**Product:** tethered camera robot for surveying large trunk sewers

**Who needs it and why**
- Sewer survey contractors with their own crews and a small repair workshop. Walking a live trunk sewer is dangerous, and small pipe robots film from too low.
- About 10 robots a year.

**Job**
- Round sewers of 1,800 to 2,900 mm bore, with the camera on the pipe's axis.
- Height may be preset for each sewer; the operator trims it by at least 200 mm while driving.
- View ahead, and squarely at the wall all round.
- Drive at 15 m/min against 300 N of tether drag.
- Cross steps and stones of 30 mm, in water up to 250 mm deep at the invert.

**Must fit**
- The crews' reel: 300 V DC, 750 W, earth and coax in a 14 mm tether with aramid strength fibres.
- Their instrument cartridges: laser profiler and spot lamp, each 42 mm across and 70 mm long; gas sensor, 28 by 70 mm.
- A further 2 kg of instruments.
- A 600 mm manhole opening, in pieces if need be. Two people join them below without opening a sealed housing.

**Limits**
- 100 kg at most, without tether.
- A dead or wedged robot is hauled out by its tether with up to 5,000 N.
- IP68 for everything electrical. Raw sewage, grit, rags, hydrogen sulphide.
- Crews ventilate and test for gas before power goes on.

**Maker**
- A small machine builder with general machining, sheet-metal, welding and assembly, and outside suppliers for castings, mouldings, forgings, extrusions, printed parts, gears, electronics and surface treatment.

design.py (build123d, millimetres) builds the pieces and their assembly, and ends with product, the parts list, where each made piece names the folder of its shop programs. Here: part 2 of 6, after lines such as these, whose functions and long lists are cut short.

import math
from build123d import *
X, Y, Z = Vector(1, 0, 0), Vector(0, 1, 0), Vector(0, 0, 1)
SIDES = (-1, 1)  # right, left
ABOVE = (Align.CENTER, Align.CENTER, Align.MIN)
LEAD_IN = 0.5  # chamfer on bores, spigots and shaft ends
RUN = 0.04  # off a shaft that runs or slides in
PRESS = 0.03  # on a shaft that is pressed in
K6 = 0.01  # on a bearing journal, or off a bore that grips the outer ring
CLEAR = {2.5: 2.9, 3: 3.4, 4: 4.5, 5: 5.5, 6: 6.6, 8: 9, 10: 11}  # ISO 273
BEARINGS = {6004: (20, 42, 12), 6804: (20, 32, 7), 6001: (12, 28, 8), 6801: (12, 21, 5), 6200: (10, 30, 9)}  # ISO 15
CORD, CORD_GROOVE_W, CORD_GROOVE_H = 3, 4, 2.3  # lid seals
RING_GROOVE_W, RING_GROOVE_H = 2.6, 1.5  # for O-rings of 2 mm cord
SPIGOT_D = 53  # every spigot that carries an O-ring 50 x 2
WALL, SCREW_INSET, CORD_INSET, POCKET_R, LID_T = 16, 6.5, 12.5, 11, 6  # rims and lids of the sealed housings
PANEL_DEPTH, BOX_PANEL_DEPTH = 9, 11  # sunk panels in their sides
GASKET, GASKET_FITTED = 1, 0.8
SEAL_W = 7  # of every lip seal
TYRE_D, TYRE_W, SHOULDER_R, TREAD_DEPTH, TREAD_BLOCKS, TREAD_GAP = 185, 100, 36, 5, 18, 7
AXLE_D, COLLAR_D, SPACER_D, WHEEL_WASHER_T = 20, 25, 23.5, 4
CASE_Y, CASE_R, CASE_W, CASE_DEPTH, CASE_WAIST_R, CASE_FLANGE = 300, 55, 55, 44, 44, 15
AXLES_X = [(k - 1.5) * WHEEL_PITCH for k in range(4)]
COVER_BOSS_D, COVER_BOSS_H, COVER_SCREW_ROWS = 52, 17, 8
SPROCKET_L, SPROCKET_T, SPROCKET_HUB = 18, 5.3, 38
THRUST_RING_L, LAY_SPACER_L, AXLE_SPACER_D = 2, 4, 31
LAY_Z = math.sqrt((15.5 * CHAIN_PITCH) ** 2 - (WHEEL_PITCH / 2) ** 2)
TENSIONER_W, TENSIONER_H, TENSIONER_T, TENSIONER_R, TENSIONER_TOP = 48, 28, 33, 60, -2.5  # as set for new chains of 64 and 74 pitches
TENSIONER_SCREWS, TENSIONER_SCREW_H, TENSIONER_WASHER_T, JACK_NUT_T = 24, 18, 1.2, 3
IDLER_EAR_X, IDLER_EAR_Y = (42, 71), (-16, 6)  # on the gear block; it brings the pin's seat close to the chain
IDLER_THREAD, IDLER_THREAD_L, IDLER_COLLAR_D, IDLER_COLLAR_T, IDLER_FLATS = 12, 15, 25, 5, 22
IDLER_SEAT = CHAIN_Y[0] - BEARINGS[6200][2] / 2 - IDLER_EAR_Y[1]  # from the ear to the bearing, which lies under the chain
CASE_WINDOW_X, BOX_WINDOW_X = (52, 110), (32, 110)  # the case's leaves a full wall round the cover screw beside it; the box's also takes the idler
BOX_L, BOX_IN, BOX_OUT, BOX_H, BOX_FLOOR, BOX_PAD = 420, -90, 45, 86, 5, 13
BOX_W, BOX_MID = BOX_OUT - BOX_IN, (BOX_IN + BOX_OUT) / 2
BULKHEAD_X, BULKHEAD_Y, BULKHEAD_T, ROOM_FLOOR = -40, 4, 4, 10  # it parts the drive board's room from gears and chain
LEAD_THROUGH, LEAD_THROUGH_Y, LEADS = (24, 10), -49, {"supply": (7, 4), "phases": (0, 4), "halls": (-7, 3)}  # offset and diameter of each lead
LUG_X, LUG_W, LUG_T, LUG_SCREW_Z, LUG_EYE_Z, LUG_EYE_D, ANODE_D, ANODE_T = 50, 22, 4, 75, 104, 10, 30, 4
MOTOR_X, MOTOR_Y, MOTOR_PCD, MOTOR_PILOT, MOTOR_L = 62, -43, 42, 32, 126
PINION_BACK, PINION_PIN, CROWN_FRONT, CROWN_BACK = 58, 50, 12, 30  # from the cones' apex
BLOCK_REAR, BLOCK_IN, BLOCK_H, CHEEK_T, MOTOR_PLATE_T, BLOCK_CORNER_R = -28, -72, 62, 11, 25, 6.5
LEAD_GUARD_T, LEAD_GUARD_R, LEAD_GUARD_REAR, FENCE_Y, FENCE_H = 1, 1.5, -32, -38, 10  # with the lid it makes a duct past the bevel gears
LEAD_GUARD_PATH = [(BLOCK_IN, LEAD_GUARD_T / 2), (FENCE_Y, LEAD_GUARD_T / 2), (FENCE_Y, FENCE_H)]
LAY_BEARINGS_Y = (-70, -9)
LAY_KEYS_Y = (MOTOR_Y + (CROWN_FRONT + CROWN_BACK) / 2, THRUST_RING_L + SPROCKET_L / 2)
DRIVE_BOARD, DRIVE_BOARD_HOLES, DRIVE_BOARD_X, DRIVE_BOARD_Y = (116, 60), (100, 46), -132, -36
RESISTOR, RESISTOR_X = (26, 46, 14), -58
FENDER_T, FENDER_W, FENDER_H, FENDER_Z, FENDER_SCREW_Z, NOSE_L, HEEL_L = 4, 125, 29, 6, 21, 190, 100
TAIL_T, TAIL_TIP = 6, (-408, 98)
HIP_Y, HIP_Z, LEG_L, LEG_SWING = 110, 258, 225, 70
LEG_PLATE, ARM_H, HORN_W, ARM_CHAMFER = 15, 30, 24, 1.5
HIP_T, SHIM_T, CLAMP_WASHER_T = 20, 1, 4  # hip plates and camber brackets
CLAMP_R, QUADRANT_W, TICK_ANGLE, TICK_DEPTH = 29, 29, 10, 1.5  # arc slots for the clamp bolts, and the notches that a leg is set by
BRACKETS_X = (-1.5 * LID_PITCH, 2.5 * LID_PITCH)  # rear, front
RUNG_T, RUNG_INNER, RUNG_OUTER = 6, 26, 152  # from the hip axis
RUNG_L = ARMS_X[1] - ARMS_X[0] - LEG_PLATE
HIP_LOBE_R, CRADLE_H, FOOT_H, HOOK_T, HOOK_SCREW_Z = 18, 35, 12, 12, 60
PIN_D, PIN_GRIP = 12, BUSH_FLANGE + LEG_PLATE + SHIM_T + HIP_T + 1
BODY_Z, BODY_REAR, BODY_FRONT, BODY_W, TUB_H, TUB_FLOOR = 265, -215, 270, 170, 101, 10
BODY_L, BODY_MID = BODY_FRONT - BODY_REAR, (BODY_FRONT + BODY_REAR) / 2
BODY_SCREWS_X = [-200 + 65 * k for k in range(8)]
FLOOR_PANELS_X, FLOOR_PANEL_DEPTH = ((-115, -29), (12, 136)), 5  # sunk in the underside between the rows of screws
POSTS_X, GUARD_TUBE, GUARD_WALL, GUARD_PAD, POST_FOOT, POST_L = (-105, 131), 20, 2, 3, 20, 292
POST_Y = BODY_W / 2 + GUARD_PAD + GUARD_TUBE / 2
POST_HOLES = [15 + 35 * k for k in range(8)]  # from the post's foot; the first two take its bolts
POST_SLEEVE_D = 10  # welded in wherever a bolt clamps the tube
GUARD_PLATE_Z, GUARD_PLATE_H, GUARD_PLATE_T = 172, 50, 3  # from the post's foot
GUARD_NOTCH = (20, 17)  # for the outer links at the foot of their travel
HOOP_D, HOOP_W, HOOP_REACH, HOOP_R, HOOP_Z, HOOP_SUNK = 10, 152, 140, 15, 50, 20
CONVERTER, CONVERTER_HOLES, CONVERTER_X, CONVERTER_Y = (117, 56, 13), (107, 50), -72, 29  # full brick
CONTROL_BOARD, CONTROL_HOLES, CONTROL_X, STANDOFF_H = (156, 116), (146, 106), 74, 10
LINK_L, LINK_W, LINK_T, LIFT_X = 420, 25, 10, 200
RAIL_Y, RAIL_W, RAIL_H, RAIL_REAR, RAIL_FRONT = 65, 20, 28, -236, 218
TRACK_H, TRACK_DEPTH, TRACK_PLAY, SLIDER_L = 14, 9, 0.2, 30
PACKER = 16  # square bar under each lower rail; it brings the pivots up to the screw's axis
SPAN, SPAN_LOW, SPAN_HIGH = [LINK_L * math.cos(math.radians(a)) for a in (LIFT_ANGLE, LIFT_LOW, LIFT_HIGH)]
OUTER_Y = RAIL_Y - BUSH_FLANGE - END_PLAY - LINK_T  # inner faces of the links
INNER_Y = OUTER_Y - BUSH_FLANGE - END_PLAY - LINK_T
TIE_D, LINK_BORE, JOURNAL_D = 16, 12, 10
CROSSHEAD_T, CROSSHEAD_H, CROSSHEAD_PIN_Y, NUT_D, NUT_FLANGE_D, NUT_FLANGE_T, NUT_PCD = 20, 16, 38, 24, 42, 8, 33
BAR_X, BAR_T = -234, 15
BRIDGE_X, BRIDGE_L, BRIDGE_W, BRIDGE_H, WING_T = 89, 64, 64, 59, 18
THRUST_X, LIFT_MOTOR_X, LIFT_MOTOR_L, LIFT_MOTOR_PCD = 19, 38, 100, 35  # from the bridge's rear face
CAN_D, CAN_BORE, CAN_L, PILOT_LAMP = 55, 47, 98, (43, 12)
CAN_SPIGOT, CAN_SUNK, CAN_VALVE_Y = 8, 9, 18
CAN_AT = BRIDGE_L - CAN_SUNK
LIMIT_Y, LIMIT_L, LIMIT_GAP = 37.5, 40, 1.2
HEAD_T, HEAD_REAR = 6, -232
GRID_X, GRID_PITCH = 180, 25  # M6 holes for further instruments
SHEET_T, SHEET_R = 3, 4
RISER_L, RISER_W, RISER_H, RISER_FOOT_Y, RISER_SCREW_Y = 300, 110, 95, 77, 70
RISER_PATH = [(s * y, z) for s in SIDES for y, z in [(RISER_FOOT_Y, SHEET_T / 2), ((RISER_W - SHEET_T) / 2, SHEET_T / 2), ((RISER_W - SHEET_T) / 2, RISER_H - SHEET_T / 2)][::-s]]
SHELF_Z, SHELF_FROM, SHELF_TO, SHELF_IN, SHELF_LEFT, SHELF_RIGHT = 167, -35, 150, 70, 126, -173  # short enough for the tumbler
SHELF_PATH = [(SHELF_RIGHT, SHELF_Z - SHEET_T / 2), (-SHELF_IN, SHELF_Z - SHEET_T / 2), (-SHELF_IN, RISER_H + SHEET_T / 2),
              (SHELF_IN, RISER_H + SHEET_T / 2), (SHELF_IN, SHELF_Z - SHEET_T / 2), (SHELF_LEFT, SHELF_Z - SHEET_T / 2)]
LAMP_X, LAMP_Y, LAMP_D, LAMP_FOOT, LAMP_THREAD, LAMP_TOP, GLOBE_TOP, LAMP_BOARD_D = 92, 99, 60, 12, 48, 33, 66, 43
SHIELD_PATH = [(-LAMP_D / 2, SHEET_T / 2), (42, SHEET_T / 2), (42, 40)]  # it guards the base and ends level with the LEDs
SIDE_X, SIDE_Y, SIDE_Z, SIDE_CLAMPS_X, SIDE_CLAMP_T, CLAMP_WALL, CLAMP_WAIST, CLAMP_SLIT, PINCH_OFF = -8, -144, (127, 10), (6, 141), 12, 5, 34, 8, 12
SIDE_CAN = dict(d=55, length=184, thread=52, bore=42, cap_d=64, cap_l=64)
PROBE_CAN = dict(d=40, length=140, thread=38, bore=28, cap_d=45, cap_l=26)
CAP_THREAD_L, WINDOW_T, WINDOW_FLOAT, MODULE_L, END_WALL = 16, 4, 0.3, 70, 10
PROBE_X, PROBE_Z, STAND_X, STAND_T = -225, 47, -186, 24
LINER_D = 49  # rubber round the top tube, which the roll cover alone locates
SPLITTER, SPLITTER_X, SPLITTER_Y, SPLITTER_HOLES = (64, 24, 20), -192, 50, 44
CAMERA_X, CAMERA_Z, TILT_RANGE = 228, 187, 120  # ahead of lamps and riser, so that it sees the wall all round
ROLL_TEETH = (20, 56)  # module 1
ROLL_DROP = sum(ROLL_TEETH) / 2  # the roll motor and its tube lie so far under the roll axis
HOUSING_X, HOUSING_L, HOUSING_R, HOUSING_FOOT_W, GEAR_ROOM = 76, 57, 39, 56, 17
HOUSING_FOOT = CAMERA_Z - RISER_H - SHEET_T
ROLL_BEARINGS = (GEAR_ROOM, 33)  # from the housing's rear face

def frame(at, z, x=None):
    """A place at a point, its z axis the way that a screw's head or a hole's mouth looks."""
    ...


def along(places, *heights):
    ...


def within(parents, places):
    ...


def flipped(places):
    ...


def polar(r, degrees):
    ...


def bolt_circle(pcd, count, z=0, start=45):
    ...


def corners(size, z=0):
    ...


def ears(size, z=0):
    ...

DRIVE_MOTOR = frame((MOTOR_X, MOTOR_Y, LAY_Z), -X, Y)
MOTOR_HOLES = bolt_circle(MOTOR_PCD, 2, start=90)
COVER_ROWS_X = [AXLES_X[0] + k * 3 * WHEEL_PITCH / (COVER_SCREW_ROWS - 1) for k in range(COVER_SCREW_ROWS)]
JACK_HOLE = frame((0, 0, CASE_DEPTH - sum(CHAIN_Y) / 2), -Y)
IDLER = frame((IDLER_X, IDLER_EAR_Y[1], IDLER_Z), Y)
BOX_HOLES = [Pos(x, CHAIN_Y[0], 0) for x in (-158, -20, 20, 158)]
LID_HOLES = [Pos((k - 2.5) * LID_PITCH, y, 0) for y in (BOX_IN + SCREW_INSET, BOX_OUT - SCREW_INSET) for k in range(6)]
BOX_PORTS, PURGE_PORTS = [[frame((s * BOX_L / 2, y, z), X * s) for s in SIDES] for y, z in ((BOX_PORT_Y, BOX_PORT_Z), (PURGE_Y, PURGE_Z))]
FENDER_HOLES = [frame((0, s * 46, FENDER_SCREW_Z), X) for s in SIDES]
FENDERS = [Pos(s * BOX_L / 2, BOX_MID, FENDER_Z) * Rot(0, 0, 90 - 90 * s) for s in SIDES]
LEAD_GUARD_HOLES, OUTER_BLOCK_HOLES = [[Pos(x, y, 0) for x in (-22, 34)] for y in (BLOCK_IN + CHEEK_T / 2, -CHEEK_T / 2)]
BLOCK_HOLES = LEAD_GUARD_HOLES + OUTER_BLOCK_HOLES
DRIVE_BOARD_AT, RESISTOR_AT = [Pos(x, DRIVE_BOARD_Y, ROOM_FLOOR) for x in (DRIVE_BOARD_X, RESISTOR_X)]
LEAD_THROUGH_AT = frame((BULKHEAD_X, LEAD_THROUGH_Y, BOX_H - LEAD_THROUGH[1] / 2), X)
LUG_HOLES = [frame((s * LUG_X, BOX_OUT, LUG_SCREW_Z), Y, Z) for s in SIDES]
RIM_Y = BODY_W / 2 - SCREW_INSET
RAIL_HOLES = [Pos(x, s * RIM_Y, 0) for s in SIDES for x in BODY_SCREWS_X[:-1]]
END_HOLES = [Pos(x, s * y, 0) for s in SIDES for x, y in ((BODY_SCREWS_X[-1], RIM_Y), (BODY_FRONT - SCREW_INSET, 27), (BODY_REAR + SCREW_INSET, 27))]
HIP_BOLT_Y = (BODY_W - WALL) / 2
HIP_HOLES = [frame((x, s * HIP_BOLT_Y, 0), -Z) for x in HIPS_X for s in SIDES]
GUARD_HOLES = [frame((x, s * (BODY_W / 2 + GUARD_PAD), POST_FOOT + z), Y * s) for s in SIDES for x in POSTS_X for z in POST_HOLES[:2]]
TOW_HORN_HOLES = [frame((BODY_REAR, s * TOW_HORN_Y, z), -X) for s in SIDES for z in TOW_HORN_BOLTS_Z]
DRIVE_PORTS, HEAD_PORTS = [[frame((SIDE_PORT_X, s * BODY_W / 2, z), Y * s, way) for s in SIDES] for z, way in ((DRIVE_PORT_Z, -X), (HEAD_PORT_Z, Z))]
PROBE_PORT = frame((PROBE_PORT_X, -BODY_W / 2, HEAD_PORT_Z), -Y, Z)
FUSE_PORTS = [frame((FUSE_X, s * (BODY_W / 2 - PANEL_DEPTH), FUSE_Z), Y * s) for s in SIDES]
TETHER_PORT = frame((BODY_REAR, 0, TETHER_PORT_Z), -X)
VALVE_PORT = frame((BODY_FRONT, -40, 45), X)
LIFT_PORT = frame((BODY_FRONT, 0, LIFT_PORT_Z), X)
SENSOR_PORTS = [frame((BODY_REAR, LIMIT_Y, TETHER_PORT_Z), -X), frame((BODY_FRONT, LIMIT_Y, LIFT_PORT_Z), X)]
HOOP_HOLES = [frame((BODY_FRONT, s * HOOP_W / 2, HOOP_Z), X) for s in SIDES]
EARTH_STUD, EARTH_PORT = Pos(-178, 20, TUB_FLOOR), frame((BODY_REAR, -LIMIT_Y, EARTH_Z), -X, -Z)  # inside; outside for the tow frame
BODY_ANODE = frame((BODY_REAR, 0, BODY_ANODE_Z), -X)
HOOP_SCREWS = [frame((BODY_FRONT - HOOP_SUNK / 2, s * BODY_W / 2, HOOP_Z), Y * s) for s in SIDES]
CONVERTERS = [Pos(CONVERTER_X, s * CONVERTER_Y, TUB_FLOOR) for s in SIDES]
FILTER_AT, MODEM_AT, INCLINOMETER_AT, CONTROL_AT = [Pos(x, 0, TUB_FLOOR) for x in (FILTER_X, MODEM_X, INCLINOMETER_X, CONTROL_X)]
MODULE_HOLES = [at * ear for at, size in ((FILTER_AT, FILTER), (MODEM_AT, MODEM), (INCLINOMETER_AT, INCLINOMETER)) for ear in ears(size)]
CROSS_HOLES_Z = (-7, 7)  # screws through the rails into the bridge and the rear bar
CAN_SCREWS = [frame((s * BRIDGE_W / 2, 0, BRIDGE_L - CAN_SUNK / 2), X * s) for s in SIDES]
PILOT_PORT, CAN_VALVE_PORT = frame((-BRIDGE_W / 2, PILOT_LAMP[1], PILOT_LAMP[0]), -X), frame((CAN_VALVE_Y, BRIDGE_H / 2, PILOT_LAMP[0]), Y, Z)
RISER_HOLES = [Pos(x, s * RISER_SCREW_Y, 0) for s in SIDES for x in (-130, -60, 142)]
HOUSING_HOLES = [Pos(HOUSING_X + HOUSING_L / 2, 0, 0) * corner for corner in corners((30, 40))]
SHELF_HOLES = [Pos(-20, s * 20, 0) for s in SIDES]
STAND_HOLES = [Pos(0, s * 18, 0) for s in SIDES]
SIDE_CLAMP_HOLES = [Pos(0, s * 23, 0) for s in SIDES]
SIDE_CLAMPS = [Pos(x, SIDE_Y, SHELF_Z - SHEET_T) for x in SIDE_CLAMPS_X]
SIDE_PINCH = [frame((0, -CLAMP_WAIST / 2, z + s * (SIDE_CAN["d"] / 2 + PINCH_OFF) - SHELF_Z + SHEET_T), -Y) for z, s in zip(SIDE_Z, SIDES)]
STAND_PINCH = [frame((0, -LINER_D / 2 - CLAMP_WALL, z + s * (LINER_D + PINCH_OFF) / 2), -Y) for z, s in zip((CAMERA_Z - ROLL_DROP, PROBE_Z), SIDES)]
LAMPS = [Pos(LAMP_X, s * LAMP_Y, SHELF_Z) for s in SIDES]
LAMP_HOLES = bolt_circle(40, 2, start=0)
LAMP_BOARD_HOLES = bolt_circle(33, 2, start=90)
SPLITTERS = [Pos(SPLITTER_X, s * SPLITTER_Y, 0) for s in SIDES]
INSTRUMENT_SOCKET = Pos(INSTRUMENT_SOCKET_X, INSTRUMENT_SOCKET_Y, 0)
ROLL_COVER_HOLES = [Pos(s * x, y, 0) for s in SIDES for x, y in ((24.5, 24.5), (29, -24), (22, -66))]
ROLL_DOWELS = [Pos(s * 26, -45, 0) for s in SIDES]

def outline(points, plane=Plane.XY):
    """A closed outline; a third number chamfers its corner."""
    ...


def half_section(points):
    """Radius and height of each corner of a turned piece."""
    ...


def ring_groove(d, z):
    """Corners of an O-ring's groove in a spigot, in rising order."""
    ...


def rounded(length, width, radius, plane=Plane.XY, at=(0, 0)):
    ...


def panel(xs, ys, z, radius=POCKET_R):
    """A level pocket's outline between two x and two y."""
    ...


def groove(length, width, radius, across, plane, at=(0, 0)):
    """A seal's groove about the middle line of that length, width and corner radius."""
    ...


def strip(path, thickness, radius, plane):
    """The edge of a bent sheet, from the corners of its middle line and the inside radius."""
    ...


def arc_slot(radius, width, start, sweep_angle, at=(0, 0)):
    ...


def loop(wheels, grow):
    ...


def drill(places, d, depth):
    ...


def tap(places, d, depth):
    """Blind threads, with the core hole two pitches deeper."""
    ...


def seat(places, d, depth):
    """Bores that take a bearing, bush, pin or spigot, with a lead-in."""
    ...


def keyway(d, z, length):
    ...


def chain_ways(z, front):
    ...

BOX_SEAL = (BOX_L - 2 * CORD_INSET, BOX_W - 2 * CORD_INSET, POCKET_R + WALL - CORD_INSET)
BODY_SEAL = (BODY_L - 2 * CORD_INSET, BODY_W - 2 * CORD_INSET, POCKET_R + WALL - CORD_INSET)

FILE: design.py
def make_tensioner():
    """A shoe that lifts the chain's lower run. Its jack bolt stands on the case's floor; 15 mm more lift takes up 12 mm of chain, or 2% of wear."""
    with BuildPart() as shoe:
        with BuildSketch() as side:
            Rectangle(TENSIONER_W, TENSIONER_H, align=(Align.CENTER, Align.MIN))
            with Locations((0, TENSIONER_H - TENSIONER_R)):
                Circle(TENSIONER_R, mode=Mode.INTERSECT)
            fillet([v for v in side.vertices() if abs(v.X) > TENSIONER_W / 2 - 1 and v.Y > 1], 3)
            with GridLocations(TENSIONER_SCREWS, 0, 2, 1):
                SlotCenterToCenter(2 * TENSIONER_SCREW_H + 2, 6.5, rotation=90, mode=Mode.SUBTRACT)
        extrude(amount=TENSIONER_T)
        drill([JACK_HOLE], 6, TENSIONER_H)
    return shoe.part


def make_idler_pin():
    """Screwed home at 30 N m on its wide collar, which takes the chain's moment."""
    bore, _, width = BEARINGS[6200]
    r, neck, collar, clip = (bore + K6) / 2, IDLER_THREAD / 2 - 1.2, IDLER_COLLAR_D / 2, IDLER_SEAT + width
    with BuildPart() as pin:
        revolve(half_section([(0, -IDLER_THREAD_L), (IDLER_THREAD / 2, -IDLER_THREAD_L, 1), (IDLER_THREAD / 2, -3), (neck, -3), (neck, 0), (collar, 0), (collar, IDLER_COLLAR_T, LEAD_IN), (7.5, IDLER_COLLAR_T),
                              (7.5, IDLER_SEAT), (r, IDLER_SEAT), (r, clip), (4.8, clip), (4.8, clip + 1.1), (r, clip + 1.1), (r, clip + 3, LEAD_IN), (0, clip + 3)]), Axis.Z)  # groove to DIN 471
        with Locations(*[frame((s * IDLER_FLATS / 2, 0, 0), X * s) for s in SIDES]):
            Box(IDLER_COLLAR_D, IDLER_COLLAR_D, 5, align=ABOVE, mode=Mode.SUBTRACT)  # spanner flats
    return pin.part


def make_motor_box():
    """A bulkhead keeps grease and wear dust out of the drive board's room."""
    rear, front, inner, outer = WALL - BOX_L / 2, BOX_L / 2 - WALL, BOX_IN + WALL, BOX_OUT - WALL
    room_x, room_y = (rear, BULKHEAD_X - BULKHEAD_T / 2), (inner, BULKHEAD_Y - BULKHEAD_T / 2)
    gears_x, channel_y = BULKHEAD_X + BULKHEAD_T / 2, (BULKHEAD_Y + BULKHEAD_T / 2, outer)
    with BuildPart() as box:
        extrude(rounded(BOX_L, BOX_W, 5, at=(0, BOX_MID)), BOX_H)
        with BuildSketch(Plane.XY.offset(BOX_PAD)) as gear_space:
            add(outline([(gears_x, inner), (front, inner), (front, outer), (rear, outer), (rear, channel_y[0]), (gears_x, channel_y[0])]))
            fillet(gear_space.vertices(), POCKET_R)
        extrude(amount=BOX_H, mode=Mode.SUBTRACT)
        extrude(panel(room_x, room_y, ROOM_FLOOR), BOX_H, mode=Mode.SUBTRACT)
        under_board = [DRIVE_BOARD_X + s * (DRIVE_BOARD_HOLES[0] / 2 - 8) for s in SIDES]
        for xs, ys in (((rear, BLOCK_REAR - 8), channel_y), ((MOTOR_X + 6, front), (inner, outer)), (under_board, room_y)):  # the floor is thin where no screw goes into it
            extrude(panel(xs, ys, BOX_FLOOR), BOX_PAD - BOX_FLOOR, mode=Mode.SUBTRACT)
        with Locations(LEAD_THROUGH_AT):
            Box(*LEAD_THROUGH, BULKHEAD_T, mode=Mode.SUBTRACT)
        tap(within([DRIVE_BOARD_AT], corners(DRIVE_BOARD_HOLES)) + within([RESISTOR_AT], ears(RESISTOR)), 3, 7)
        extrude(groove(*BOX_SEAL, CORD_GROOVE_W, Plane.XY.offset(BOX_H), (0, BOX_MID)), -CORD_GROOVE_H, mode=Mode.SUBTRACT)
        for y, way, length in ((BOX_IN, -Y, front - rear), (BOX_OUT, Y, 210)):
            extrude(rounded(length, 54, POCKET_R, Plane(frame((0, y, 39), way))), -BOX_PANEL_DEPTH, mode=Mode.SUBTRACT)
        extrude(chain_ways(0, BOX_WINDOW_X), BOX_PAD, mode=Mode.SUBTRACT)
        drill(along(BOX_HOLES, BOX_PAD), CLEAR[8], BOX_PAD)
        drill(along(BOX_HOLES[1:3], BOX_PAD), 15, BOX_PAD - BOX_FLOOR)
        tap(along(LID_HOLES, BOX_H), 5, 13.4)
        tap(along(BLOCK_HOLES, BOX_PAD), 5, 9.3)  # 0.8 of floor stays under the drill's point
        tap([frame((s * x, BOX_OUT, HOOK_SCREW_Z), Y) for x in BRACKETS_X for s in SIDES] + LUG_HOLES, 6, 10)
        tap(within(FENDERS, FENDER_HOLES), 6, 10.6)
        drill(BOX_PORTS + PURGE_PORTS, 16, WALL + 3)
    return box.part


def make_lifting_lug():
    """A drive unit hangs from it while its leg is pinned on and set; x points up from its screw."""
    reach = LUG_EYE_Z - LUG_SCREW_Z
    with BuildPart() as lug:
        extrude(rounded(reach + LUG_W, LUG_W, LUG_W / 2, at=(reach / 2, 0)), LUG_T)
        drill([Pos(0, 0, LUG_T)], CLEAR[6], LUG_T)
        drill([Pos(reach, 0, LUG_T)], LUG_EYE_D, LUG_T)
    return lug.part


def make_box_lid():
    with BuildPart() as lid:
        extrude(rounded(BOX_L, BOX_W, 5, at=(0, BOX_MID)), LID_T)
        drill(along(LID_HOLES, LID_T), CLEAR[5], LID_T)
    return lid.part


def make_gear_block():
    """A fork that carries the motor, the pinion's bearing, both layshaft bearings and the idler; its origin lies on the layshaft."""
    foot = CASE_R + BOX_PAD - LAY_Z
    motor, idler = within([Pos(0, 0, -LAY_Z)], [DRIVE_MOTOR, IDLER])
    (ear_rear, ear_front), (ear_in, ear_out) = IDLER_EAR_X, IDLER_EAR_Y
    with BuildPart() as block:
        with BuildSketch(Plane.XY.offset(foot)) as plan:
            add(outline([(BLOCK_REAR, BLOCK_IN), (MOTOR_X, BLOCK_IN), (MOTOR_X, ear_in), (ear_front, ear_in), (ear_front, ear_out), (ear_rear, ear_out), (ear_rear - ear_out, 0), (BLOCK_REAR, 0)]))
            fillet([v for v in plan.vertices() if not BLOCK_REAR + 1 < v.X < ear_front - 1 or v.Y < BLOCK_IN + 1], 2)
            fillet(plan.vertices().sort_by_distance((ear_rear - ear_out, 0))[0], BLOCK_CORNER_R)
        extrude(amount=BLOCK_H)
        extrude(rounded(120, -BLOCK_IN - 2 * CHEEK_T, BLOCK_CORNER_R, Plane.XY.offset(foot), (MOTOR_X - MOTOR_PLATE_T - 60, BLOCK_IN / 2)), BLOCK_H, mode=Mode.SUBTRACT)
        seat([frame((0, BLOCK_IN, 0), -Y)], BEARINGS[6804][1] - K6, LAY_BEARINGS_Y[1] + BEARINGS[6804][2] - BLOCK_IN)
        drill([frame((0, 0, 0), Y)], 29, CHEEK_T)
        seat(flipped([motor]), MOTOR_PILOT, MOTOR_PLATE_T + 7)  # the pinion's bearing slides in ahead of the motor's pilot
        drill(flipped(within([motor], MOTOR_HOLES)), CLEAR[5], MOTOR_PLATE_T)
        drill(along(BLOCK_HOLES, foot + BLOCK_H), CLEAR[5], BLOCK_H)
        tap([idler], IDLER_THREAD, IDLER_THREAD_L + 2.5)
    return block.part


def make_lead_guard():
    """Lies on the gear block: a floor over the pinion and a fence along the bevel wheel, which ends 1 mm under the lid."""
    with BuildPart() as guard:
        extrude(strip(LEAD_GUARD_PATH, LEAD_GUARD_T, LEAD_GUARD_R, Plane.YZ.offset(LEAD_GUARD_REAR)), MOTOR_X - LEAD_GUARD_REAR, dir=X)
        drill(along(LEAD_GUARD_HOLES, LEAD_GUARD_T), CLEAR[5], LEAD_GUARD_T)
    return guard.part


def make_layshaft():
    r, clip = (AXLE_D + K6) / 2, THRUST_RING_L + SPROCKET_L
    start, collar = LAY_BEARINGS_Y[0], (LAY_BEARINGS_Y[0] + BEARINGS[6804][2], MOTOR_Y + CROWN_FRONT)
    with BuildPart() as shaft:
        revolve(half_section([(0, start), (r, start, LEAD_IN), (r, collar[0]), (SPACER_D / 2, collar[0], 0.3), (SPACER_D / 2, collar[1], 0.3), (r, collar[1]),
                              (r, clip), (9.5, clip), (9.5, clip + 1.3), (r, clip + 1.3), (r, clip + 4, LEAD_IN), (0, clip + 4)]), Axis.Z)  # groove to DIN 471
        for y in LAY_KEYS_Y:
            keyway(AXLE_D, y, 14)
    return shaft.part


def fender_path(length):
    return [(length, FENDER_T / 2), (FENDER_T / 2, FENDER_T / 2), (FENDER_T / 2, FENDER_H)]


def fender(length):
    """A pointed plate that keeps rags off the end of the motor box."""
    with BuildPart() as plate:
        extrude(strip(fender_path(length), FENDER_T, SHEET_R, Plane.XZ), FENDER_W / 2, both=True)
        for s in SIDES:
            extrude(outline([(22, s * FENDER_W / 2), (length, s * FENDER_W / 2), (length, s * 22)]), FENDER_T, mode=Mode.SUBTRACT)
        drill(along(FENDER_HOLES, FENDER_T), CLEAR[6], FENDER_T)
    return plate.part


def make_nose_plate():
    return fender(NOSE_L)


def make_heel_plate():
    return fender(HEEL_L)


def make_tail():
    """The upswept blade behind each drive unit, with an eye for a lowering rope."""
    root, top, low = COVER_ROWS_X[1] + 12, CASE_R + 3, COVER_BOSS_D / 2 + 3
    tip = Vector(*TAIL_TIP)
    with BuildPart() as tail:
        with BuildSketch():
            with BuildLine():
                Polyline((AXLES_X[0] - 15, top), (root, top), (root, low), (AXLES_X[0], low))
                TangentArc((AXLES_X[0], low), tip + Vector(-7, -5), tangent=-X)
                Line(tip + Vector(-7, -5), tip + Vector(7, 5))
                TangentArc((AXLES_X[0] - 15, top), tip + Vector(7, 5), tangent=-X)
            make_face()
            with Locations(tip):
                Circle(12)
                Circle(6, mode=Mode.SUBTRACT)
        extrude(amount=TAIL_T / 2, both=True)
        drill([Pos(x, CASE_R - SCREW_INSET, TAIL_T / 2) for x in COVER_ROWS_X[:2]], CLEAR[5], TAIL_T)
    return tail.part


# ================================================================ legs: x outboard, y up, z through the plate
def quadrant(at=(0, 0)):
    """The sector that holds a clamp bolt's arc slot."""
    with BuildSketch() as sketch:
        with Locations(at):
            add(arc_slot(CLAMP_R, QUADRANT_W, 90 - LEG_SWING, LEG_SWING))
            add(loop([(0, 0, HIP_LOBE_R), (*polar(CLAMP_R, 90 - LEG_SWING), QUADRANT_W / 2)], 0))
    return sketch.sketch


def clamp_slot(at=(0, 0)):
    """Its ends stop the leg; they are drawn in by the bolt's play."""
    return arc_slot(CLAMP_R, CLEAR[10], 90.7 - LEG_SWING, LEG_SWING - 1.4, at)


def ticks(at=(0, 0)):
    """Notches in the quadrant's rim; the tip of the arm's horn is read against them."""
    with BuildSketch() as sketch:
        with Locations(at):
            with PolarLocations(CLAMP_R + QUADRANT_W / 2, LEG_SWING // TICK_ANGLE + 1, 90 - LEG_SWING, LEG_SWING, endpoint=True):
                RegularPolygon(TICK_DEPTH, 4)
    return sketch.sketch


def make_hip_plate():
    """A cradle under the body, with a pivot and an arc slot for each leg."""
    floor, top = BODY_Z - HIP_Z, CLAMP_R + QUADRANT_W / 2
    with BuildPart() as plate:
        with BuildSketch():
            add(outline([(0, floor - CRADLE_H), (BODY_W / 2, floor - CRADLE_H), (HIP_Y, -HIP_LOBE_R), (HIP_Y, top), (BODY_W / 2 + 0.4, top, 3), (BODY_W / 2 + 0.4, floor), (0, floor)]))
            add(quadrant((HIP_Y, 0)))
            add([clamp_slot((HIP_Y, 0)), ticks((HIP_Y, 0))], mode=Mode.SUBTRACT)
            mirror(about=Plane.YZ)
        extrude(amount=HIP_T / 2, both=True)
        seat([Pos(s * HIP_Y, 0, HIP_T / 2) for s in SIDES], PIN_D, HIP_T)
        drill([frame((s * HIP_BOLT_Y, floor - CRADLE_H, 0), -Y) for s in SIDES], CLEAR[8], CRADLE_H)
    return plate.part


def make_camber_bracket():
    """Lies across the lid and hooks over the motor box's outer wall; its origin is the camber axis."""
    shift = CASE_Y - HIP_Y - LEG_L
    box_z = TYRE_D / 2 + CASE_R - HIP_Z
    wall, lid, toe, back = BOX_OUT + shift, box_z + BOX_H + LID_T, BOX_IN + shift - 3, -QUADRANT_W / 2
    with BuildPart() as bracket:
        with BuildSketch():
            add(outline([(toe, lid), (wall, lid), (wall, box_z + HOOK_SCREW_Z - 10), (wall + HOOK_T, box_z + HOOK_SCREW_Z - 10, 3), (wall + HOOK_T, 5), (0, CLAMP_R),
                         (back, CLAMP_R), (back - 20, lid + FOOT_H), (toe, lid + FOOT_H, 2)]))
            add(quadrant())
            add([clamp_slot(), ticks()], mode=Mode.SUBTRACT)
            with Locations((wall, lid)):
                Rectangle(12, 14, align=(Align.MAX, Align.CENTER), mode=Mode.SUBTRACT)  # clears a lid screw
        extrude(amount=HIP_T / 2, both=True)
        seat([Pos(0, 0, HIP_T / 2)], PIN_D, HIP_T)
        drill([frame((BOX_IN + SCREW_INSET + shift, lid + FOOT_H, 0), Y)], CLEAR[5], FOOT_H)
        drill([frame((wall + HOOK_T, box_z + HOOK_SCREW_Z, 0), X)], CLEAR[6], HOOK_T)
    return bracket.part


def make_leg_arm(edge=ARM_CHAMFER):
    """Its chamfers lead the welded leg between the hip plates and over the camber brackets."""
    with BuildPart() as arm:
        with BuildSketch() as flat:
            with Locations((LEG_L / 2, 0)):
                SlotCenterToCenter(LEG_L, ARM_H)
            with Locations((0, CLAMP_R / 2), (LEG_L, CLAMP_R / 2)):  # horns for the clamp bolts
                SlotCenterToCenter(CLAMP_R, HORN_W, rotation=90)
            fillet([v for v in flat.vertices() if 1 < v.Y < ARM_H / 2 + 1 and abs(abs(v.X - LEG_L / 2) - LEG_L / 2) > 1], 8)
        extrude(amount=LEG_PLATE / 2, both=True)
        if edge:
            chamfer(arm.faces().filter_by(Plane.XY).edges(), edge)
        seat([Pos(x, 0, LEG_PLATE / 2) for x in (0, LEG_L)], PIN_D + 2, LEG_PLATE)
        drill([Pos(x, CLAMP_R, LEG_PLATE / 2) for x in (0, LEG_L)], 10, LEG_PLATE)
    return arm.part


def make_leg_shim():
    """Slipped in once the leg is in place. Shims of 0.5 to 2 mm are picked to suit each welded leg"""
    with BuildPart() as shim:
        with BuildSketch():
            add(loop([(0, 0, ARM_H / 2), (0, CLAMP_R, HORN_W / 2)], 0))
            add(rounded(10, HORN_W, 3, at=(0, CLAMP_R + 8)))  # a tab to hold it by
        extrude(amount=SHIM_T)
        drill([Pos(0, 0, SHIM_T)], PIN_D + 0.3, SHIM_T)
        drill([Pos(0, CLAMP_R, SHIM_T)], CLEAR[10], SHIM_T)
    return shim.part


def make_leg_rung():
    with BuildPart() as rung:
        Box(RUNG_T, ARM_H, RUNG_L)
    return rung.part


def make_leg_pin():
    r = (PIN_D - RUN) / 2
    with BuildPart() as pin:
        revolve(half_section([(0, -3), (9, -3, LEAD_IN), (9, 0), (r, 0), (r, PIN_GRIP), (5.75, PIN_GRIP), (5.75, PIN_GRIP + 1.1), (r, PIN_GRIP + 1.1),
                              (r, PIN_GRIP + 4, 1), (0, PIN_GRIP + 4)]), Axis.Z)  # groove to DIN 471
    return pin.part


# ================================================================ body
def make_body_tub():
    """The drive fuses are changed from outside, and the others reset themselves. For the board, lift and head are unplugged and come off as one, and then the lid."""
    with BuildPart() as tub:
        with BuildSketch():
            add(rounded(BODY_L, BODY_W, 1.5, at=(BODY_MID, 0)))
            for x in POSTS_X:  # pads for the guard posts, with run-outs of the cutter's radius
                reach = GUARD_TUBE / 2 + POCKET_R
                with Locations((x, 0)):
                    Rectangle(2 * reach, BODY_W + 2 * GUARD_PAD)
                    with GridLocations(2 * reach, BODY_W + 2 * POCKET_R, 2, 2):
                        Circle(POCKET_R, mode=Mode.SUBTRACT)
        extrude(amount=TUB_H)
        extrude(rounded(BODY_L - 2 * WALL, BODY_W - 2 * WALL, POCKET_R, Plane.XY.offset(TUB_FLOOR), (BODY_MID, 0)), TUB_H, mode=Mode.SUBTRACT)
        extrude(groove(*BODY_SEAL, CORD_GROOVE_W, Plane.XY.offset(TUB_H), (BODY_MID, 0)), -CORD_GROOVE_H, mode=Mode.SUBTRACT)
        for s in SIDES:
            extrude(rounded(188, 72, POCKET_R, Plane(frame((sum(POSTS_X) / 2, s * BODY_W / 2, 46), Y * s))), -PANEL_DEPTH, mode=Mode.SUBTRACT)
        for xs in FLOOR_PANELS_X:
            extrude(panel(xs, [s * (BODY_W / 2 - WALL) for s in SIDES], 0), FLOOR_PANEL_DEPTH, mode=Mode.SUBTRACT)
        tap(along(RAIL_HOLES + END_HOLES, TUB_H), 5, 12.4)
        tap(HIP_HOLES, 8, 17)
        tap(TOW_HORN_HOLES, 8, 16)
        tap(GUARD_HOLES, 6, 12)
        drill(DRIVE_PORTS + HEAD_PORTS + [PROBE_PORT, VALVE_PORT, LIFT_PORT], 16, WALL + 1)
        drill([TETHER_PORT], 20, WALL)
        drill(SENSOR_PORTS + FUSE_PORTS, 12, WALL)
        drill(HOOP_HOLES, CLEAR[HOOP_D], HOOP_SUNK)
        drill(HOOP_SCREWS, CLEAR[4], (BODY_W - HOOP_W) / 2)
        tap([EARTH_STUD], 4, 6)  # these three threads and their seats are left bare of anodising
        tap([EARTH_PORT, BODY_ANODE], 6, 10)
        tap(within(CONVERTERS, corners(CONVERTER_HOLES)) + within([CONTROL_AT], corners(CONTROL_HOLES)) + MODULE_HOLES, 3, 7)
    return tub.part


def make_body_lid():
    with BuildPart() as lid:
        extrude(rounded(BODY_L, BODY_W, 1.5, at=(BODY_MID, 0)), LID_T)
        drill(along(RAIL_HOLES + END_HOLES, LID_T), CLEAR[5], LID_T)
    return lid.part


def guard_tube(length, mitres):
    """Square tube along z, longest on its -x side."""
    half = GUARD_TUBE / 2
    with BuildPart() as tube:
        with BuildSketch():
            RectangleRounded(GUARD_TUBE, GUARD_TUBE, GUARD_WALL)
            Rectangle(GUARD_TUBE - 2 * GUARD_WALL, GUARD_TUBE - 2 * GUARD_WALL, mode=Mode.SUBTRACT)
        extrude(amount=length)
        for z, way in [(length, -1), (0, 1)][:mitres]:
            extrude(outline([(-half, z), (half, z), (half, z + way * GUARD_TUBE)], Plane.XZ), half, both=True, mode=Mode.SUBTRACT)
    return tube.part


def make_guard_post():
    with BuildPart() as post:
        add(guard_tube(POST_L, 1))
        holes = [frame((0, GUARD_TUBE / 2, z), Y) for z in POST_HOLES]
        drill(holes[:2] + [frame((GUARD_TUBE / 2, 0, GUARD_PLATE_Z), X)], POST_SLEEVE_D + 0.2, GUARD_TUBE)
        drill(holes[2:], CLEAR[6], GUARD_TUBE)
    return post.part


def make_guard_top():
    return guard_tube(POSTS_X[1] - POSTS_X[0] + GUARD_TUBE, 2)


def make_guard_plate():
    with BuildPart() as plate:
        extrude(rounded(2 * POST_Y + GUARD_TUBE, GUARD_PLATE_H, 3), GUARD_PLATE_T)
        for s in SIDES:
            extrude(rounded(GUARD_NOTCH[0], 2 * GUARD_NOTCH[1], 3, at=(s * (OUTER_Y + LINK_T / 2), -GUARD_PLATE_H / 2)), GUARD_PLATE_T, mode=Mode.SUBTRACT)
        drill([Pos(s * POST_Y, 0, GUARD_PLATE_T) for s in SIDES], CLEAR[6], GUARD_PLATE_T)
    return plate.part


def make_front_hoop():
    """Cold-drawn bar; a screw through the tub's wall goes into each leg, and draws it against the side of its hole."""
    with BuildPart() as hoop:
        with BuildLine():
            FilletPolyline((-HOOP_SUNK, -HOOP_W / 2), (HOOP_REACH, -HOOP_W / 2), (HOOP_REACH, HOOP_W / 2), (-HOOP_SUNK, HOOP_W / 2), radius=HOOP_R)
        with BuildSketch(Plane(frame((-HOOP_SUNK, -HOOP_W / 2, 0), X))):
            Circle(HOOP_D / 2)
        sweep()
        drill([frame((-HOOP_SUNK / 2, s * (HOOP_W + HOOP_D + 2) / 2, 0), Y * s) for s in SIDES], 4, HOOP_D + 2)
    return hoop.part

# ================================================================ scissor lift
def make_lift_rail():
    """One rail serves below and above, left and right; y runs outward from its inner face."""
    inner = Plane(frame((0, 0, 0), -Y))
    with BuildPart() as rail:
        extrude(rounded(RAIL_FRONT - RAIL_REAR, RAIL_H, 2, inner, ((RAIL_FRONT + RAIL_REAR) / 2, 0)), -RAIL_W)
        extrude(rounded(SPAN_LOW - SPAN_HIGH + SLIDER_L + 0.4, TRACK_H, TRACK_H / 2, inner, (LIFT_X - (SPAN_LOW + SPAN_HIGH) / 2, 0)), -TRACK_DEPTH, mode=Mode.SUBTRACT)
        seat([frame((LIFT_X, 0, 0), -Y)], LINK_BORE, RAIL_W)
        drill([Pos(x, RIM_Y - RAIL_Y, RAIL_H / 2) for x in BODY_SCREWS_X[:-1]], CLEAR[5], RAIL_H)
        drill([frame((x, 0, z), -Y) for x in (BAR_X + BAR_T / 2, BRIDGE_X + WING_T / 2) for z in CROSS_HOLES_Z], CLEAR[5], RAIL_W)
    return rail.part


def make_rail_packer():
    """z runs forward, y up."""
    with BuildPart() as packer:
        with Locations((0, 0, BODY_REAR)):
            Box(PACKER, PACKER, RAIL_FRONT - BODY_REAR, align=ABOVE)
        drill([frame((RIM_Y - (BODY_W - PACKER) / 2, PACKER / 2, x), Y) for x in BODY_SCREWS_X[:-1]], CLEAR[5], PACKER)
    return packer.part


def make_lift_link():
    with BuildPart() as link:
        extrude(rounded(LINK_L + LINK_W, LINK_W, LINK_W / 2), LINK_T)
        seat([Pos(k * LINK_L / 2, 0, LINK_T) for k in (-1, 0, 1)], LINK_BORE, LINK_T)
    return link.part


def shaft_end(shoulder, journal, end, clip=None):
    """Corners of a lift shaft's end: a press seat for a link, then a journal."""
    tight, r = (LINK_BORE + PRESS) / 2, (JOURNAL_D - RUN) / 2
    slot = [(r, clip), (4.8, clip), (4.8, clip + 1.1), (r, clip + 1.1)] if clip else []  # groove to DIN 471
    return [(TIE_D / 2, shoulder, 0.3), (tight, shoulder), (tight, journal, 0.3), (r, journal), *slot, (r, end, LEAD_IN), (0, end)]


def cross_shaft(end):
    with BuildPart() as shaft:
        revolve(half_section([(r, -z, *edge) for r, z, *edge in end[::-1]] + end), Axis.Z)
    return shaft.part


def make_centre_shaft():
    return cross_shaft(shaft_end(INNER_Y, INNER_Y + LINK_T, OUTER_Y + LINK_T + 4, OUTER_Y + LINK_T + 0.2))


def make_head_shaft():
    return cross_shaft(shaft_end(OUTER_Y, OUTER_Y + LINK_T, RAIL_Y + 10))


def make_shoe_shaft():
    return cross_shaft(shaft_end(INNER_Y, RAIL_Y, RAIL_Y + TRACK_DEPTH - 1))


def make_foot_pin():
    with BuildPart() as pin:
        revolve(half_section([(0, -3), (TIE_D / 2, -3, LEAD_IN), *shaft_end(0, OUTER_Y + LINK_T - INNER_Y, RAIL_Y + 10 - INNER_Y)]), Axis.Z)
    return pin.part


def make_slider():
    with BuildPart() as slider:
        extrude(rounded(SLIDER_L, TRACK_H - TRACK_PLAY, TRACK_H / 2), TRACK_DEPTH - 0.1)
        seat([Pos(0, 0, TRACK_DEPTH - 0.1)], JOURNAL_D, TRACK_DEPTH)
    return slider.part


def make_shoe():
    r, top = (TRACK_H - TRACK_PLAY) / 2, TRACK_DEPTH - 0.1
    with BuildPart() as shoe:
        revolve(half_section([(4.95, 0), (r, 0), (r, top, LEAD_IN), (4.95, top, 0.3)]), Axis.Z)
    return shoe.part


def cross_holes(z):
    return [frame((s * RAIL_Y, y, z), X * s) for s in SIDES for y in CROSS_HOLES_Z]


def make_crosshead():
    """Like the bridge and the rear bar: x across, y up from the screw, z forward from its rear face. The nut pulls in line with the pins."""
    rear = frame((0, 0, 0), -Z)
    with BuildPart() as crosshead:
        with BuildSketch() as face:
            Rectangle(2 * (INNER_Y + LINK_T), CROSSHEAD_H)
            Circle(NUT_FLANGE_D / 2)
            fillet([v for v in face.vertices() if abs(v.X) < NUT_FLANGE_D and abs(abs(v.Y) - CROSSHEAD_H / 2) < 0.1], 6.5)
        extrude(amount=CROSSHEAD_T)
        seat([rear], NUT_D, CROSSHEAD_T)
        drill(within([rear], bolt_circle(NUT_PCD, 4)), 4, CROSSHEAD_T)
        seat([frame((s * (INNER_Y + LINK_T), 0, CROSSHEAD_T / 2), X * s) for s in SIDES], JOURNAL_D, OUTER_Y - CROSSHEAD_PIN_Y)
    return crosshead.part


def make_rear_bar():
    with BuildPart() as bar:
        Box(2 * RAIL_Y, RAIL_H, BAR_T, align=ABOVE)
        seat([Pos(0, 0, BAR_T)], LINK_BORE, BAR_T)
        drill([Pos(LIMIT_Y, 0, BAR_T)], 8, BAR_T)
        tap(cross_holes(BAR_T / 2), 5, 11.4)
    return bar.part


def make_lift_bridge():
    """Holds the screw's two seals and thrust bearing, the gear motor and its can. The can's screws lie in a wider mouth, clear of its O-ring."""
    front, rear = Pos(0, 0, BRIDGE_L), frame((0, 0, 0), -Z)
    body = rounded(BRIDGE_W, BRIDGE_H, 4)
    with BuildPart() as bridge:
        extrude(body, BRIDGE_L)
        with BuildSketch() as wings:
            Rectangle(2 * RAIL_Y, RAIL_H)
            add(body)
            fillet([v for v in wings.vertices() if abs(v.X) < RAIL_Y - 1 and abs(abs(v.Y) - RAIL_H / 2) < 0.1], 10.5)
        extrude(amount=WING_T)
        seat([front], CAN_D + 0.5, CAN_SUNK)
        seat([Pos(0, 0, CAN_AT)], SPIGOT_D, CAN_AT - LIFT_MOTOR_X)
        seat([Pos(0, 0, LIFT_MOTOR_X)], BEARINGS[6001][1] - K6, LIFT_MOTOR_X - THRUST_X)
        drill([front], 23, BRIDGE_L)
        seat([rear], 26, 2 * SEAL_W + LEAD_IN)
        drill(within([rear], bolt_circle(LIFT_MOTOR_PCD, 4)), CLEAR[3], LIFT_MOTOR_X)
        drill([frame((LIMIT_Y, 0, 0), -Z)], 8, WING_T)
        drill([PILOT_PORT, CAN_VALVE_PORT], 8, 16)
        drill(CAN_SCREWS, 4, 8)
        tap(cross_holes(WING_T / 2), 5, 11.4)
    return bridge.part


def make_bearing_spacer():
    """Lies between the thrust bearing's outer ring and the lift motor's pilot"""
    _, outside, width = BEARINGS[6001]
    r, length = outside / 2 - 0.05, LIFT_MOTOR_X - 2.1 - THRUST_X - width
    with BuildPart() as spacer:
        revolve(half_section([(r - 1.7, 0), (r, 0, 0.3), (r, length, 0.3), (r - 1.7, length)]), Axis.Z)
    return spacer.part


def make_motor_can():
    r, root, low, high = (SPIGOT_D - RUN) / 2, BRIDGE_W / 2 - 6, CAN_SUNK / 2 - 2.1, CAN_SUNK / 2 + 2.1
    with BuildPart() as can:
        revolve(half_section([(CAN_BORE / 2, -CAN_SPIGOT), (r, -CAN_SPIGOT, LEAD_IN), *ring_groove(SPIGOT_D, -CAN_SPIGOT / 2), (r, 0), (CAN_D / 2, 0), (CAN_D / 2, low), (root, low), (root, high),
                              (CAN_D / 2, high), (CAN_D / 2, CAN_L, 2), (6, CAN_L), (6, CAN_L - END_WALL), (CAN_BORE / 2, CAN_L - END_WALL)]), Axis.Z)
    return can.part


# ================================================================ head
def make_head_plate():
    with BuildPart() as plate:
        extrude(rounded(RAIL_FRONT - HEAD_REAR, BODY_W, 4, at=((RAIL_FRONT + HEAD_REAR) / 2, 0)), -HEAD_T)
        extrude(rounded(RISER_L - 30, 76, 15), -HEAD_T, mode=Mode.SUBTRACT)  # lets the water out of the riser
        drill(RAIL_HOLES + RISER_HOLES, 5, HEAD_T)
        drill(within([Pos(STAND_X, 0, 0)], STAND_HOLES), CLEAR[6], HEAD_T)
        drill(within(SPLITTERS + [INSTRUMENT_SOCKET], bolt_circle(SPLITTER_HOLES, 2, start=0)), 4, HEAD_T)
        drill([Pos(GRID_X + i * GRID_PITCH / 2, k * GRID_PITCH, 0) for i in SIDES for k in range(-2, 3)], 6, HEAD_T)
    return plate.part


def make_head_riser():
    with BuildPart() as riser:
        extrude(strip(RISER_PATH, SHEET_T, SHEET_R, Plane.YZ), RISER_L / 2, both=True)
        with BuildSketch(Plane.XZ):
            with Locations((0, RISER_H / 2)):
                with GridLocations(70, 0, 4, 1):
                    SlotOverall(54, 30)
        extrude(amount=RISER_W, both=True, mode=Mode.SUBTRACT)
        drill(along(RISER_HOLES, SHEET_T) + along(HOUSING_HOLES, RISER_H), CLEAR[5], SHEET_T)
        drill(along(SHELF_HOLES, RISER_H), CLEAR[6], SHEET_T)
    return riser.part


def make_lamp_bridge():
    """A trough round the camera, with a shelf for a lamp on each side; the side instruments hang from the right one."""
    with BuildPart() as bridge:
        extrude(strip(SHELF_PATH, SHEET_T, SHEET_R, Plane.YZ.offset(SHELF_FROM)), SHELF_TO - SHELF_FROM, dir=X)
        with BuildSketch(Plane.XZ):
            with Locations(((SHELF_FROM + SHELF_TO) / 2, (RISER_H + SHELF_Z) / 2)):
                with GridLocations(84, 0, 2, 1):
                    SlotOverall(44, 30)
        extrude(amount=SHELF_LEFT, both=True, mode=Mode.SUBTRACT)
        drill(along(HOUSING_HOLES, RISER_H + SHEET_T) + along(within(SIDE_CLAMPS, SIDE_CLAMP_HOLES), SHEET_T), CLEAR[5], SHEET_T)
        drill(along(SHELF_HOLES, RISER_H + SHEET_T), CLEAR[6], SHEET_T)
        drill(LAMPS, 20, SHEET_T)
        drill(within(LAMPS, LAMP_HOLES), CLEAR[4], SHEET_T)
    return bridge.part


def make_lamp_shield():
    with BuildPart() as shield:
        extrude(strip(SHIELD_PATH, SHEET_T, SHEET_R, Plane.XZ), LAMP_D / 2, both=True)
        drill([Pos(0, 0, SHEET_T)], 20, SHEET_T)
        drill(along(LAMP_HOLES, SHEET_T), CLEAR[4], SHEET_T)
    return shield.part


def make_lamp_base():
    r, neck = (SPIGOT_D - RUN) / 2, LAMP_FOOT + 8
    with BuildPart() as base:
        revolve(half_section([(3, 0), (LAMP_D / 2, 0, LEAD_IN), (LAMP_D / 2, LAMP_FOOT), (r, LAMP_FOOT), *ring_groove(SPIGOT_D, LAMP_FOOT + 4), (r, neck, LEAD_IN), (LAMP_THREAD / 2 - 1.2, neck),
                              (LAMP_THREAD / 2 - 1.2, neck + 3), (LAMP_THREAD / 2, neck + 3), (LAMP_THREAD / 2, LAMP_TOP, 1), (3, LAMP_TOP)]), Axis.Z)
        tap(flipped([Pos()]), 12, 11)
        tap(flipped(LAMP_HOLES), 4, 11.5)
        tap(along(LAMP_BOARD_HOLES, LAMP_TOP), 3, 8)
    return base.part


def make_lamp_globe():
    """Frosted inside and out, so that it throws the light ahead, aside and down as well as up."""
    neck, relief, ceiling = LAMP_FOOT + 8.5, LAMP_TOP + 3, GLOBE_TOP - 6
    with BuildPart() as globe:
        revolve(half_section([(SPIGOT_D / 2, LAMP_FOOT, LEAD_IN), (LAMP_D / 2, LAMP_FOOT), (LAMP_D / 2, GLOBE_TOP), (0, GLOBE_TOP), (0, ceiling), (22, ceiling), (22, relief), (LAMP_THREAD / 2 + 0.3, relief),
                              (LAMP_THREAD / 2 + 0.3, relief - 4), (LAMP_THREAD / 2, relief - 4), (LAMP_THREAD / 2, neck), (SPIGOT_D / 2, neck)]), Axis.Z)
        fillet(globe.edges().filter_by(GeomType.CIRCLE).sort_by(Axis.Z)[-1], 15)
    return globe.part


def instrument_tube(d, length, thread, bore, **_):
    """A gland in the closed end, a step for the instrument, an O-ring under the window."""
    neck, floor = length - CAP_THREAD_L, length + WINDOW_FLOAT - RING_GROOVE_H
    with BuildPart() as tube:
        revolve(half_section([(6, 0), (d / 2, 0, 1.5), (d / 2, neck), (thread / 2 - 1.2, neck), (thread / 2 - 1.2, neck + 3), (thread / 2, neck + 3), (thread / 2, length, 1),
                              (bore / 2 + 3, length), (bore / 2 + 3, floor), (bore / 2, floor), (bore / 2, length - MODULE_L),
                              (bore / 2 - 1, length - MODULE_L), (bore / 2 - 1, END_WALL), (6, END_WALL)]), Axis.Z)
    return tube.part


def instrument_cap(thread, bore, cap_d, cap_l, **_):
    """Screws on to the tube's shoulder and holds the window; a long one ends in a hood."""
    lip, r = CAP_THREAD_L + WINDOW_FLOAT + WINDOW_T, cap_d / 2
    with BuildPart() as cap:
        revolve(half_section([(thread / 2, 0), (r, 0, LEAD_IN), (r, 9), (r - 1, 9), (r - 1, 12), (r, 12), (r, cap_l, 1), (r - 3, cap_l, LEAD_IN), (r - 3, lip + 3), (bore / 2 - 1, lip + 3), (bore / 2 - 1, lip),
                              (bore / 2 + 4, lip), (bore / 2 + 4, CAP_THREAD_L + 1), (thread / 2 + 0.3, CAP_THREAD_L + 1), (thread / 2 + 0.3, CAP_THREAD_L - 3), (thread / 2, CAP_THREAD_L - 3)]), Axis.Z)
    return cap.part


def make_side_tube():
    return instrument_tube(**SIDE_CAN)


def make_side_cap():
    return instrument_cap(**SIDE_CAN)


def make_probe_tube():
    return instrument_tube(**PROBE_CAN)


def make_probe_cap():
    return instrument_cap(**PROBE_CAN)


def pinch(bores, thickness, screws):
    """Two bores (height, diameter) joined by a slit, which an M6 screw beside each draws shut."""
    for z, d in bores:
        drill([frame((thickness / 2, 0, z), X)], d, thickness)
    with Locations((0, 0, (bores[0][0] + bores[1][0]) / 2)):
        Box(thickness, CLAMP_SLIT, abs(bores[0][0] - bores[1][0]), mode=Mode.SUBTRACT)
    drill(screws, 6, -2 * screws[0].position.Y)
    drill(screws, CLEAR[6], -screws[0].position.Y)


def make_side_clamp():
    r = SIDE_CAN["d"] / 2 + CLAMP_WALL
    upper, lower = [z - SHELF_Z + SHEET_T for z in SIDE_Z]
    with BuildPart() as clamp:
        with BuildSketch(Plane.YZ) as face:
            Rectangle(2 * r, -upper, align=(Align.CENTER, Align.MAX))
            Rectangle(CLAMP_WAIST, -lower, align=(Align.CENTER, Align.MAX))
            with Locations((0, upper), (0, lower)):
                Circle(r)
            fillet([v for v in face.vertices() if abs(abs(v.X) - CLAMP_WAIST / 2) < 0.1 and v.Y < upper], 12)
        extrude(amount=SIDE_CLAMP_T / 2, both=True)
        pinch([(upper, SIDE_CAN["d"]), (lower, SIDE_CAN["d"])], SIDE_CLAMP_T, SIDE_PINCH)
        tap(SIDE_CLAMP_HOLES, 5, 10.4)
    return clamp.part


def make_tube_stand():
    r, top = LINER_D / 2 + CLAMP_WALL, CAMERA_Z - ROLL_DROP
    with BuildPart() as stand:
        with BuildSketch(Plane.YZ):
            Rectangle(2 * r, top, align=(Align.CENTER, Align.MIN))
            with Locations((0, top)):
                Circle(r)
        extrude(amount=STAND_T / 2, both=True)
        pinch([(top, LINER_D), (PROBE_Z, PROBE_CAN["d"])], STAND_T, STAND_PINCH)
        tap(flipped(STAND_HOLES), 6, 12)
    return stand.part


# ================================================================ camera
def housing_outline():
    with BuildSketch() as sketch:
        with BuildLine():
            arc = CenterArc((0, 0), HOUSING_R, -7, 194)
            Polyline(arc @ 1, (-HOUSING_FOOT_W / 2, -HOUSING_FOOT), (HOUSING_FOOT_W / 2, -HOUSING_FOOT), arc @ 0)
        make_face()
    return sketch.sketch


def gear_room():
    return loop([(0, 0, ROLL_TEETH[1] / 2), (0, -ROLL_DROP, ROLL_TEETH[0] / 2 + 1)], 2.5)


def make_roll_housing():
    rear, step = frame((0, 0, 0), -Z), HOUSING_L - 2 * SEAL_W - LEAD_IN
    _, outside, width = BEARINGS[6804]
    with BuildPart() as housing:
        extrude(housing_outline(), HOUSING_L, dir=Z)
        extrude(gear_room(), GEAR_ROOM, dir=Z, mode=Mode.SUBTRACT)
        drill([rear], 29, HOUSING_L)
        seat([Pos(0, 0, HOUSING_L)], 35, HOUSING_L - step)
        seat([Pos(0, 0, step)], outside - K6, step - ROLL_BEARINGS[1])
        seat(along([rear], -GEAR_ROOM), outside - K6, width)
        tap(flipped(ROLL_COVER_HOLES), 4, 9)
        drill(flipped(ROLL_DOWELS), 4, 9)
        tap([frame((p.position.Y, -HOUSING_FOOT, p.position.X - HOUSING_X), -Y) for p in HOUSING_HOLES], 5, 11.4)
    return housing.part


def make_roll_gasket():
    with BuildPart() as gasket:
        extrude(housing_outline(), GASKET, dir=Z)
        extrude(gear_room(), GASKET, dir=Z, mode=Mode.SUBTRACT)
        drill(along(ROLL_COVER_HOLES + ROLL_DOWELS, GASKET), CLEAR[4], GASKET)
    return gasket.part
